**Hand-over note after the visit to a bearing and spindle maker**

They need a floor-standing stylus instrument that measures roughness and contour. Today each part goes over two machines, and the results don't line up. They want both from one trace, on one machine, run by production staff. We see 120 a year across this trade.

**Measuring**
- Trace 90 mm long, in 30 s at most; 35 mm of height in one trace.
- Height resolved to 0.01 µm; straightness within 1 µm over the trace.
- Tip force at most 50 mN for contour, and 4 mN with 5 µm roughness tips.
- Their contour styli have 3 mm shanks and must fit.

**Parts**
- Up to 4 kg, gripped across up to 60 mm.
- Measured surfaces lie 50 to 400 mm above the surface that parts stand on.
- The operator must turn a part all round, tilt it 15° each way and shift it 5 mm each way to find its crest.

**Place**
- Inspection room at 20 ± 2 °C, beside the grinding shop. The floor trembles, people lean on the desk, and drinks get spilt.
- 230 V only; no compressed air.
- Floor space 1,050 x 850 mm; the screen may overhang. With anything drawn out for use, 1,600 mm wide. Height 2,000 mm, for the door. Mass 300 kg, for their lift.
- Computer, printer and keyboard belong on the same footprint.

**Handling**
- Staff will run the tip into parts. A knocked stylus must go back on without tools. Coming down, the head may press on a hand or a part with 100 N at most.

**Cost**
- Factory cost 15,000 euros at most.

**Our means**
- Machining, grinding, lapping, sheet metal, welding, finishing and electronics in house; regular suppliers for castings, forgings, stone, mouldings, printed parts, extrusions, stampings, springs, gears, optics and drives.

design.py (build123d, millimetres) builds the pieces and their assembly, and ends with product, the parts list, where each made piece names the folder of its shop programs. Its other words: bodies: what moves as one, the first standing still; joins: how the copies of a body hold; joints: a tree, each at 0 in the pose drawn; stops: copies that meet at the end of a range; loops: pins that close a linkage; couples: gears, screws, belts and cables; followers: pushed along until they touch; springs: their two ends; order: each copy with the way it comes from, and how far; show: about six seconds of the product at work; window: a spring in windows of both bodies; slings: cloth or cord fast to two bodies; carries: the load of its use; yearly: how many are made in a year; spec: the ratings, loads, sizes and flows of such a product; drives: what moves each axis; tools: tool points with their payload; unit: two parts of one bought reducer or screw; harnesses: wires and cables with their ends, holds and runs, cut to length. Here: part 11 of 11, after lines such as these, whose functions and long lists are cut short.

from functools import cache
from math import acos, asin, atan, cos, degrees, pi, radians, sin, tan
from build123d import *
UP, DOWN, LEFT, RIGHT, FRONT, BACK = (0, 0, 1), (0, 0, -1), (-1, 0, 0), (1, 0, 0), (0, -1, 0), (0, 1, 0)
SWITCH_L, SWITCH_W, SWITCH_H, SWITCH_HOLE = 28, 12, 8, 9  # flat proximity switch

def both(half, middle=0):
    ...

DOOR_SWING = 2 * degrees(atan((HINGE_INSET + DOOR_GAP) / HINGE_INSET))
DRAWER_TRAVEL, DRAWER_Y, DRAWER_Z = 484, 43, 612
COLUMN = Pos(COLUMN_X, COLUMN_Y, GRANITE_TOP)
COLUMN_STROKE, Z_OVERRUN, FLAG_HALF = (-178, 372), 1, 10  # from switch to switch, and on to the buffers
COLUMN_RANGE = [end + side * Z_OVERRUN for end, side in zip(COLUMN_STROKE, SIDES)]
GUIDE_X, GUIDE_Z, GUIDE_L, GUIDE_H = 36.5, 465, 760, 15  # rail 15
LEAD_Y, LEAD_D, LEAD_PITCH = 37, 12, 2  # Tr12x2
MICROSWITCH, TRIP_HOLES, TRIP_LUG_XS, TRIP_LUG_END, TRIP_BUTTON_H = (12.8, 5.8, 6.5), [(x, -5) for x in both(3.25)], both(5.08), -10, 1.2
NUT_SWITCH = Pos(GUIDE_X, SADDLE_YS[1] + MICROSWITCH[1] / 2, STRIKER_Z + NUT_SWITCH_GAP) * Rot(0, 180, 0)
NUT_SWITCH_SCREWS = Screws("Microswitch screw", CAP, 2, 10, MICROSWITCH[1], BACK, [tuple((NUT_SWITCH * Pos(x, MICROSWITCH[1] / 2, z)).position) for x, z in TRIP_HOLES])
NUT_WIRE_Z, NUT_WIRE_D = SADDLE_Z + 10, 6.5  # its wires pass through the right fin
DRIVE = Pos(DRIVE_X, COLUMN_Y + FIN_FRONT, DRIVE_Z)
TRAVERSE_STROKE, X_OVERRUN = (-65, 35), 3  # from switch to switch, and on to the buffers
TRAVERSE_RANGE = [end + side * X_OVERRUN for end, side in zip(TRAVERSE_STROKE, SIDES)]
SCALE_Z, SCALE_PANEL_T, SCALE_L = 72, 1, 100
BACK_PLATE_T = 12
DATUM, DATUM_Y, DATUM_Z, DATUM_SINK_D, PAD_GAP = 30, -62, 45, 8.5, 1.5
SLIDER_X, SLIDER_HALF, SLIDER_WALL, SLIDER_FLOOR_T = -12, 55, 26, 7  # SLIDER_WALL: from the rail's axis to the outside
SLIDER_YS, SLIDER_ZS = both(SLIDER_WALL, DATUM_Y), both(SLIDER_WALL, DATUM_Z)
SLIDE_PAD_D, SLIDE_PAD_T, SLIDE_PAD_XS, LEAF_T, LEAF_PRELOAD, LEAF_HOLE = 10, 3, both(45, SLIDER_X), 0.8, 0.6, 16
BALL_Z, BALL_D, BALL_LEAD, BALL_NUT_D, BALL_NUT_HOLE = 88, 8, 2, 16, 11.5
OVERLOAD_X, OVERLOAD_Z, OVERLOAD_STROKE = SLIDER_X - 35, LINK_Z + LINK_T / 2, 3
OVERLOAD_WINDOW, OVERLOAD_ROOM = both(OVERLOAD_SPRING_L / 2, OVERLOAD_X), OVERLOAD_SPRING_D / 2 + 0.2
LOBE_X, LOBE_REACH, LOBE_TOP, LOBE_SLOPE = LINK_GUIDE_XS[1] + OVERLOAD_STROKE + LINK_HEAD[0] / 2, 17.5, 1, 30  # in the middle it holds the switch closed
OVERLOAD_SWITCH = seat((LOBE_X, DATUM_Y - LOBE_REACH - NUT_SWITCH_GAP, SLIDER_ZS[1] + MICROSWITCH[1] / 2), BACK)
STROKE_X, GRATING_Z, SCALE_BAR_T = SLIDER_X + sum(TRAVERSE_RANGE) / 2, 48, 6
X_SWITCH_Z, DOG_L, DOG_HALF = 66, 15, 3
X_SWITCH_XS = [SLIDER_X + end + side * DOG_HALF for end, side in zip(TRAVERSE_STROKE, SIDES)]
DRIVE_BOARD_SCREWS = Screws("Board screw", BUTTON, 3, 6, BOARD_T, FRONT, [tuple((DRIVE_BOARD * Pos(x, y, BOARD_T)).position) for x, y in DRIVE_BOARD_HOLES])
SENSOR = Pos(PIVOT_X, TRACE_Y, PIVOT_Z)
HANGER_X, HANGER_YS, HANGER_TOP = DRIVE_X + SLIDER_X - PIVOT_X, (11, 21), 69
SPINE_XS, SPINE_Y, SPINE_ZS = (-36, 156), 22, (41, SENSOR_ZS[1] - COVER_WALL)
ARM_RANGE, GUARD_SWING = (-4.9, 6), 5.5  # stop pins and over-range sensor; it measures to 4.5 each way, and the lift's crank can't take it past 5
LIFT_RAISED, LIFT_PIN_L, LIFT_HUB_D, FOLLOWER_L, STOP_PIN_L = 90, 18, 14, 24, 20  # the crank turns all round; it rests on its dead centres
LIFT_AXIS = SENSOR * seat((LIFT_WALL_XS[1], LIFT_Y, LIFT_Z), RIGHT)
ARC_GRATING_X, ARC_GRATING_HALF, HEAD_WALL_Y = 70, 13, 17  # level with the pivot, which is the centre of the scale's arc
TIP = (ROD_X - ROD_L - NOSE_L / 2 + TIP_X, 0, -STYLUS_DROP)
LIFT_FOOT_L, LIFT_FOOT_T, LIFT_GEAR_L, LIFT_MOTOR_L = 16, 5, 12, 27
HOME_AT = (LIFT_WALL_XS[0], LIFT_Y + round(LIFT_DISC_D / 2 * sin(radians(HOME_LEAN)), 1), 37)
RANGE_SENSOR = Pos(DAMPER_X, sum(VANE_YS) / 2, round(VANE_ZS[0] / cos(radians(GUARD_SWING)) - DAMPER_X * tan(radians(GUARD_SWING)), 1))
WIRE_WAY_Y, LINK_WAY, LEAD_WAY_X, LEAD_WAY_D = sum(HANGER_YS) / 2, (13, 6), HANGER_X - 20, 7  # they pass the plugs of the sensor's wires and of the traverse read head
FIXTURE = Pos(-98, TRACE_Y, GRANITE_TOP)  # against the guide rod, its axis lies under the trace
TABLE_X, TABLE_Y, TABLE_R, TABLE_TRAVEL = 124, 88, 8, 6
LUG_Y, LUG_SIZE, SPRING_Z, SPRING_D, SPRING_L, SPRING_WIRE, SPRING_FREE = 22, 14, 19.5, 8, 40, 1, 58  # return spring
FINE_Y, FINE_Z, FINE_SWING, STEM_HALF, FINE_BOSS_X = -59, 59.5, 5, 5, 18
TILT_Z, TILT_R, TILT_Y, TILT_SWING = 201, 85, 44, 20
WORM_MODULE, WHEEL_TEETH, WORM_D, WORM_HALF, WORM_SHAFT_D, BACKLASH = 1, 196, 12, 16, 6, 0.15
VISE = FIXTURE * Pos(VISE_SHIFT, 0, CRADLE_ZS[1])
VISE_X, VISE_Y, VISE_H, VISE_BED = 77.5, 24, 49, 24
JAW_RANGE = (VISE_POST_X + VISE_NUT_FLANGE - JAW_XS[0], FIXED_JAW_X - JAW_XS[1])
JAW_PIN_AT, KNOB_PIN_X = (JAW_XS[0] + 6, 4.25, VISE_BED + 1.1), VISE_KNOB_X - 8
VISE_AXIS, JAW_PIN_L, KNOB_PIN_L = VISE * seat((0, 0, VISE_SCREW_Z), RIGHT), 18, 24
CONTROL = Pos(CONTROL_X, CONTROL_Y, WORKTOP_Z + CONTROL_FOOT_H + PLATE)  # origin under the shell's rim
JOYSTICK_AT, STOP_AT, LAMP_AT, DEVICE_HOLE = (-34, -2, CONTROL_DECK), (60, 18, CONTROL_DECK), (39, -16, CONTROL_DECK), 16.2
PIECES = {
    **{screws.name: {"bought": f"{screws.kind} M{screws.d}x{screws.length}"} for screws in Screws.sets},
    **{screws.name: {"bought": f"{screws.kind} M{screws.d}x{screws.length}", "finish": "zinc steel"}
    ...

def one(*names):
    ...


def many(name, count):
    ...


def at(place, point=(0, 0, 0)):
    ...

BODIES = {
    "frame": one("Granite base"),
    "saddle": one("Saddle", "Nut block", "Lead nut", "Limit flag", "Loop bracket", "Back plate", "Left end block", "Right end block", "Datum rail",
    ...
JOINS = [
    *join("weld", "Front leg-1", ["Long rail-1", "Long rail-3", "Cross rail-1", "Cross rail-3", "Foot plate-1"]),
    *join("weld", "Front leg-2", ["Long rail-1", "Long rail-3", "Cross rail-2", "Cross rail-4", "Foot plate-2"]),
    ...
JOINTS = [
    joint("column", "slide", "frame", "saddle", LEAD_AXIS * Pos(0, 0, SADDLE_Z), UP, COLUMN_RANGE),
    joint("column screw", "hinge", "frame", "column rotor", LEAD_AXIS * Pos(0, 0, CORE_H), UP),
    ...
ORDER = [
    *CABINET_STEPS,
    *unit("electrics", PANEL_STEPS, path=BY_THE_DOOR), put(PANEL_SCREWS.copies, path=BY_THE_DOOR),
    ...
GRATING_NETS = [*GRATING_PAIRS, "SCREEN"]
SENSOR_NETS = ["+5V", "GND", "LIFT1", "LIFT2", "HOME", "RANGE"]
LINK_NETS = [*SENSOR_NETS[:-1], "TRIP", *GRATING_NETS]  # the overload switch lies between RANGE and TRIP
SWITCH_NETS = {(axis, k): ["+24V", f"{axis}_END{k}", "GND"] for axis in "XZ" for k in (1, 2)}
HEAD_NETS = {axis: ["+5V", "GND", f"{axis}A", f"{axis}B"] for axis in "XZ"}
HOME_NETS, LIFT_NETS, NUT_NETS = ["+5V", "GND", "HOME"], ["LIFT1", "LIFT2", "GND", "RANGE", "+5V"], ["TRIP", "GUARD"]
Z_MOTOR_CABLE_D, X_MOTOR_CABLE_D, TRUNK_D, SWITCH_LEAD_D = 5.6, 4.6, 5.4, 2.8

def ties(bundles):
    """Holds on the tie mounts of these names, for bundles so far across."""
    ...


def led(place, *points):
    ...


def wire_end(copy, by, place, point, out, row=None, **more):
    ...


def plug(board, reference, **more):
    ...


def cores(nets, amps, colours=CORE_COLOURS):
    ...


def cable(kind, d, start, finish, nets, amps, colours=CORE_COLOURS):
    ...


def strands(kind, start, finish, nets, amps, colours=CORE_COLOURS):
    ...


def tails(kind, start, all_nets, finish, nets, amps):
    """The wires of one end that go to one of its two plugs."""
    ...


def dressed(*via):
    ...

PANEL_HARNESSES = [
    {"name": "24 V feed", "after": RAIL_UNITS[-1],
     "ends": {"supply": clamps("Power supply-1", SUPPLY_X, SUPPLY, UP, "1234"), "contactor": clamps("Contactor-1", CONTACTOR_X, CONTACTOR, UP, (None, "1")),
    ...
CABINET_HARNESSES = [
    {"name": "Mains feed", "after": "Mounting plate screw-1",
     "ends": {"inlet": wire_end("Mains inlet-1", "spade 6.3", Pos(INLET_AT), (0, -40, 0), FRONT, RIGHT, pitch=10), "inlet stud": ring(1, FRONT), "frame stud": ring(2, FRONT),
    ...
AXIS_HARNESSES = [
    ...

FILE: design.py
    *[{"name": f"Traverse limit {k}", "after": DRIVE_BOARD_SCREWS.copies[0],
       "ends": {"switch": wire_end(f"Traverse switch-{k}", "lead", DRIVE, (X_SWITCH_XS[k - 1] + SWITCH_L / 2, -BACK_PLATE_T - 3, X_SWITCH_Z), RIGHT),
                "board": plug("Drive", f"J{2 + k}", keyed="length")},
       "holds": holds, "runs": [["switch", *via, "board"]],
       "cables": [cable("3x0.08 cable", SWITCH_LEAD_D, "board", "switch", SWITCH_NETS["X", k], 0.02, ("brown", "black", "blue"))]}
      for k, via, holds in ((1, [44, "tape", 90, *led(DRIVE, (5, -15, 76), (40, -19, 77))],
                             {"tape": {"by": "tape", "on": "Back plate-1", "at": at(DRIVE, (-24, -BACK_PLATE_T - 1.5, X_SWITCH_Z)), "along": RIGHT}}), (2, [46], {}))],
    {"name": "Nut switch lead", "after": NUT_SWITCH_SCREWS.copies[0],
     "ends": {"switch": wire_end("Nut switch-1", "solder", COLUMN * NUT_SWITCH, (0, 0, TRIP_LUG_END), DOWN, RIGHT, pitch=2 * TRIP_LUG_XS[1]),
              "board": plug("Drive", "J6", after="Drive screw-1")},
     "runs": [dressed("switch", 0, *led(COLUMN * Pos(GUIDE_X, 0, NUT_WIRE_Z), (0, 22, 0), (0, -20, 0), (1, -40, 1)), "board")],
     "wires": strands("AWG28", "switch", "board", NUT_NETS, 0.01)},
    {"name": "Sensor link", "after": "Hanger screw-1",  # each pair is twisted, and the tinned copper braid ends on the SCREEN wire
     "ends": {"drive": plug("Drive", "J2"), "gratings": plug("Sensor", "J1"), "services": plug("Sensor", "J6"),
              "overload": wire_end("Overload switch-1", "solder", DRIVE * OVERLOAD_SWITCH, (0, 0, TRIP_LUG_END), DOWN, RIGHT, pitch=2 * TRIP_LUG_XS[1])},
     "holds": {**ties({"slider": 4.5, "lug": 4.5}), "fork": {"at": at(SENSOR, (HANGER_X, WIRE_WAY_Y, 28)), "along": DOWN},
               "branch": {"at": at(DRIVE, (SLIDE_PAD_XS[1], -96, 46)), "along": DOWN}},
     "runs": [{"via": ["drive", 146, *led(DRIVE, (40, -60, 116), (35, -100, 115)), "slider"], "cover": "grey braid"},
              {**dressed("slider", 0, "branch", 0, *led(DRIVE, (31, -96, 22), (17, -84, 10), (17, -57.5, 10)), "lug"), "cover": "grey braid"},
              dressed("overload", 0, *led(DRIVE, (LOBE_X, -103, 72), (-20, -100, 58), (10, -95, 36), (24, -96, 34)), "branch"),
              {"via": ["lug", 65, *led(SENSOR * Pos(HANGER_X, WIRE_WAY_Y), (0, 0, HANGER_TOP), (0, 0, 40)), "fork"], "cover": "grey braid"},
              dressed("fork", 0, *led(SENSOR, (40, 10, 18)), "gratings"), dressed("fork", 0, *led(SENSOR, (44, 8, 14), (42, -4, 15)), "services")],
     "wires": tails("AWG30 silicone", "drive", LINK_NETS, "gratings", GRATING_NETS, 0.02) + tails("AWG30 silicone", "drive", LINK_NETS, "services", SENSOR_NETS, 0.15)
              + [["TRIP", f"drive.{LINK_NETS.index('TRIP') + 1}", "overload.1", "AWG30 silicone pink", 0.01],
                 ["RANGE", "overload.2", f"services.{SENSOR_NETS.index('RANGE') + 1}", "AWG30 silicone pink", 0.01]]},
    {"name": "Traverse head lead", "after": "Hanger screw-1",
     "ends": {"head": wire_end("Traverse read head-1", "lead", DRIVE, (SLIDER_X - 15, SLIDER_YS[1] + 8, GRATING_Z - 7), DOWN, BACK), "board": plug("Sensor", "J5")},
     "runs": [{**dressed("head", 0, *led(SENSOR * Pos(LEAD_WAY_X, WIRE_WAY_Y), (1, 25, 86), (0, 15, 79), (0, 5, 78), (0, 0, HANGER_TOP), (0, 0, 40), (0, -2, 23), (-1, -10, 19)), "board"),
               "cover": "twisted"}],
     "wires": strands("AWG30", "head", "board", HEAD_NETS["X"], 0.04)},
    {"name": "Arm head lead", "after": "Arm stop-1",
     "ends": {"head": wire_end("Arm read head-1", "lead", SENSOR, (ARC_GRATING_X - 7, HEAD_WALL_Y - 4, 8), LEFT, UP), "board": plug("Sensor", "J4")},
     "runs": [dressed("head", 0, *led(SENSOR, (54, 9, 9), (50, -2, 15)), "board")], "wires": strands("AWG30", "head", "board", HEAD_NETS["Z"], 0.04)},
    {"name": "Lift", "after": "Range sensor screw-1",
     "ends": {"bridge": plug("Sensor", "J2"), "input": plug("Sensor", "J3"), "motor": wire_end("Lift motor-1", "solder", LIFT_AXIS, (0, 0, LIFT_MOTOR_L), UP, RIGHT, pitch=8),
              "home": wire_end("Home sensor-1", "lead", SENSOR * Pos(HOME_AT), (-7, 0, 0), LEFT, UP),
              "range": wire_end("Range sensor-1", "lead", SENSOR * RANGE_SENSOR, (-3, -1, -6), LEFT, BACK)},
     "holds": {"spine": {"by": "glue", "on": "Sensor base-1", "at": at(SENSOR, (70, -18, SPINE_ZS[0] - 1.5)), "along": RIGHT},
               "over the arm": {"by": "glue", "on": "Sensor base-1", "at": at(SENSOR, (80, 5, SPINE_ZS[0] - 1)), "along": BACK}},
     "runs": [dressed("bridge", 0, *led(SENSOR, (48, -19, 20), (60, -20, 26)), "spine", 0, *led(SENSOR, (90, -21.5, 38), (133, -21, 35), (141, -13, 26)), "motor"),
              dressed("input", 0, *led(SENSOR, (55, -15, 22), (61, -16, 30)), "spine"), dressed("spine", 0, "home"),
              dressed("spine", 0, *led(SENSOR, (79, -12, 40)), "over the arm", 0, *led(SENSOR, (84, 17, 37), (87, 19, 10), (87, 19, -30), (92, 12, -38.5)), "range")],
     "wires": [[net, f"bridge.{pin}", finish, f"AWG30 {colour}", 0.1]
               for (net, pin, _, colour, _), finish in zip(cores(LIFT_NETS, 0.1), ("motor.1", "motor.2", "range.1", "range.2", "range.3"))]
     + strands("AWG30", "input", "home", HOME_NETS, 0.02)},
]

TRACE, TRACE_DROP = (-42, -27), -10.4

product = {
    "name": "Roughness and contour measuring instrument",
    "yearly": 120,
    "pieces": PIECES,
    "bodies": BODIES,
    "joins": JOINS,
    "joints": JOINTS,
    "stops": [
        *[{"joint": "column", "at": end, "between": ["Saddle-1", buffer]} for end, buffer in zip(COLUMN_RANGE, many("Column buffer", 2))],
        *[{"joint": "traverse", "at": end, "between": ["Slider-1", buffer]} for end, buffer in zip(TRAVERSE_RANGE, many("Traverse buffer", 2))],
        *[{"joint": "stylus", "at": end, "between": ["Sensor arm-1", pin]} for end, pin in zip(ARM_RANGE, many("Arm stop", 2))],
        *[{"joint": "overload", "at": end, "between": one("Drive link", "Link guide")} for end in both(OVERLOAD_STROKE)],
        *[{"joint": "cross table", "at": end, "between": one("Spring lug", "Table bed")} for end in both(TABLE_TRAVEL)],
        *[{"joint": "fine turn", "at": end, "between": one("Clamp ring", "Rotary base")} for end in both(FINE_SWING)],
        *[{"joint": "tilt", "at": end, "between": one("Vise body", "Tilt base")} for end in both(TILT_SWING)],
        *[{"joint": "jaw", "at": end, "between": one("Vise jaw", other)} for end, other in zip(JAW_RANGE, ("Vise nut", "Vise body"))],
        *[{"joint": "drawer", "at": end, "between": one("Slide runner", "Slide channel")} for end in (-DRAWER_TRAVEL, 0)],
        {"joint": "filter", "at": 0, "between": one("Fan filter", "Filter housing")},
        {"joint": "door", "at": 0, "between": one("Door", "Door stop")},
        {"joint": "door", "at": DOOR_SWING, "between": one("Door", "Left side")},
    ],
    "loops": [{"between": ["vise spindle", "jaw"], "at": at(VISE_AXIS, (0, 0, JAW_PIN_AT[0])), "axis": RIGHT}],
    "couples": [
        {"follows": "column screw", "drive": "column", "ratio": -360 / LEAD_PITCH, "between": one("Lead screw", "Lead nut"), "unit": True},
        {"follows": "traverse screw", "drive": "traverse", "ratio": -360 / BALL_LEAD, "between": one("Ball screw", "Ball nut"), "unit": True},
        {"follows": "tilt", "drive": "tilt knob", "ratio": 1 / WHEEL_TEETH, "between": one("Worm segment", "Worm")},
    ],
    "followers": [
        {"joint": "stylus", "between": one("Follower pin", "Lift pin"), "toward": -1},
        {"joint": "overload button", "between": one("Overload button", "Drive link"), "toward": 1},
        {"joint": "cross table", "between": one("Table top", "Micrometer thimble"), "toward": -1},
        {"joint": "fine turn", "between": one("Clamp ring", "Fine thimble"), "toward": 1},
        {"joint": "fine plunger", "between": one("Plunger pin", "Clamp ring"), "toward": 1},
    ],
    "springs": [{"copy": "Return spring-1", "from": ["table", at(FIXTURE, (0, LUG_Y + LUG_SIZE / 2, SPRING_Z))],
                 "to": ["frame", at(FIXTURE, (0, LUG_Y + LUG_SIZE / 2 + SPRING_L, SPRING_Z))]},
                {"copy": "Overload spring-1", "from": ["slider", at(DRIVE, (OVERLOAD_WINDOW[0], DATUM_Y, OVERLOAD_Z))],
                 "to": ["ball nut", at(DRIVE, (OVERLOAD_WINDOW[1], DATUM_Y, OVERLOAD_Z))], "window": True}],
    "slings": [[copy, "slider", "saddle"] for copy in one("Left bellows", "Right bellows")],
    "drives": [
        {"joint": "column", "by": one("Column motor", "Column motor shaft"), "rated": 600, "peak": 900, "speed": 10, "brake": False},  # the screw locks itself
        {"joint": "traverse", "by": one("Traverse motor", "Traverse motor shaft"), "rated": 150, "peak": 300, "speed": 4, "brake": False},
        {"joint": "lift", "by": one("Lift motor", "Lift motor shaft"), "rated": 0.1, "peak": 0.25, "speed": 90, "brake": False},
    ],
    "tools": [{"on": "Contour stylus-1", "at": at(SENSOR, TIP), "payload_kg": 0}, {"on": "Vise body-1", "at": at(VISE, (30, 0, VISE_H)), "payload_kg": 5}],
    "carries": [{"on": one("Vise body"), "newtons": 50}, {"on": one("Granite base"), "newtons": 500}],
    "harnesses": PANEL_HARNESSES + CABINET_HARNESSES + AXIS_HARNESSES,
    "order": ORDER,
    "show": [
        {"move": {"lift": LIFT_RAISED, "column": 230, "traverse": TRAVERSE_STROKE[1]}, "seconds": 1.5},
        {"move": {"column": 40, "traverse": TRACE[0]}, "seconds": 1.2},
        {"move": {"column": TRACE_DROP}, "seconds": 0.5},
        {"move": {"lift": 0}, "seconds": 0.6},
        {"move": {"traverse": TRACE[1]}, "seconds": 1.6, "steady": True},
        {"move": {"lift": LIFT_RAISED}, "seconds": 0.4},
        {"move": {"traverse": TRAVERSE_STROKE[0]}, "seconds": 0.7},
    ],
    "spec": {
        "size": [None, None, 1840],
        "grams": 274000,
        "volts": 230,
        "watts": 500,
        "mates": [["Motor stool-1", "NEMA 23 mount"], ["Guide rail-1", "rail 15"], ["Monitor head-1", "VESA 100"],
                  ["Control shell-1", "16 hole", at(CONTROL, STOP_AT), UP]],
        "work": [
            {"drive": "column", "by": "motor", "out": "column", "travel": COLUMN_STROKE[1] - COLUMN_STROKE[0], "newtons": 90, "rated": 600},
            {"drive": "traverse", "by": "motor", "out": "traverse", "travel": SCALE_L, "newtons": 15, "rated": 150},
            {"drive": "vise screw", "by": "hand", "out": "jaw", "travel": 68, "newtons": 1500},
        ],
    },
}
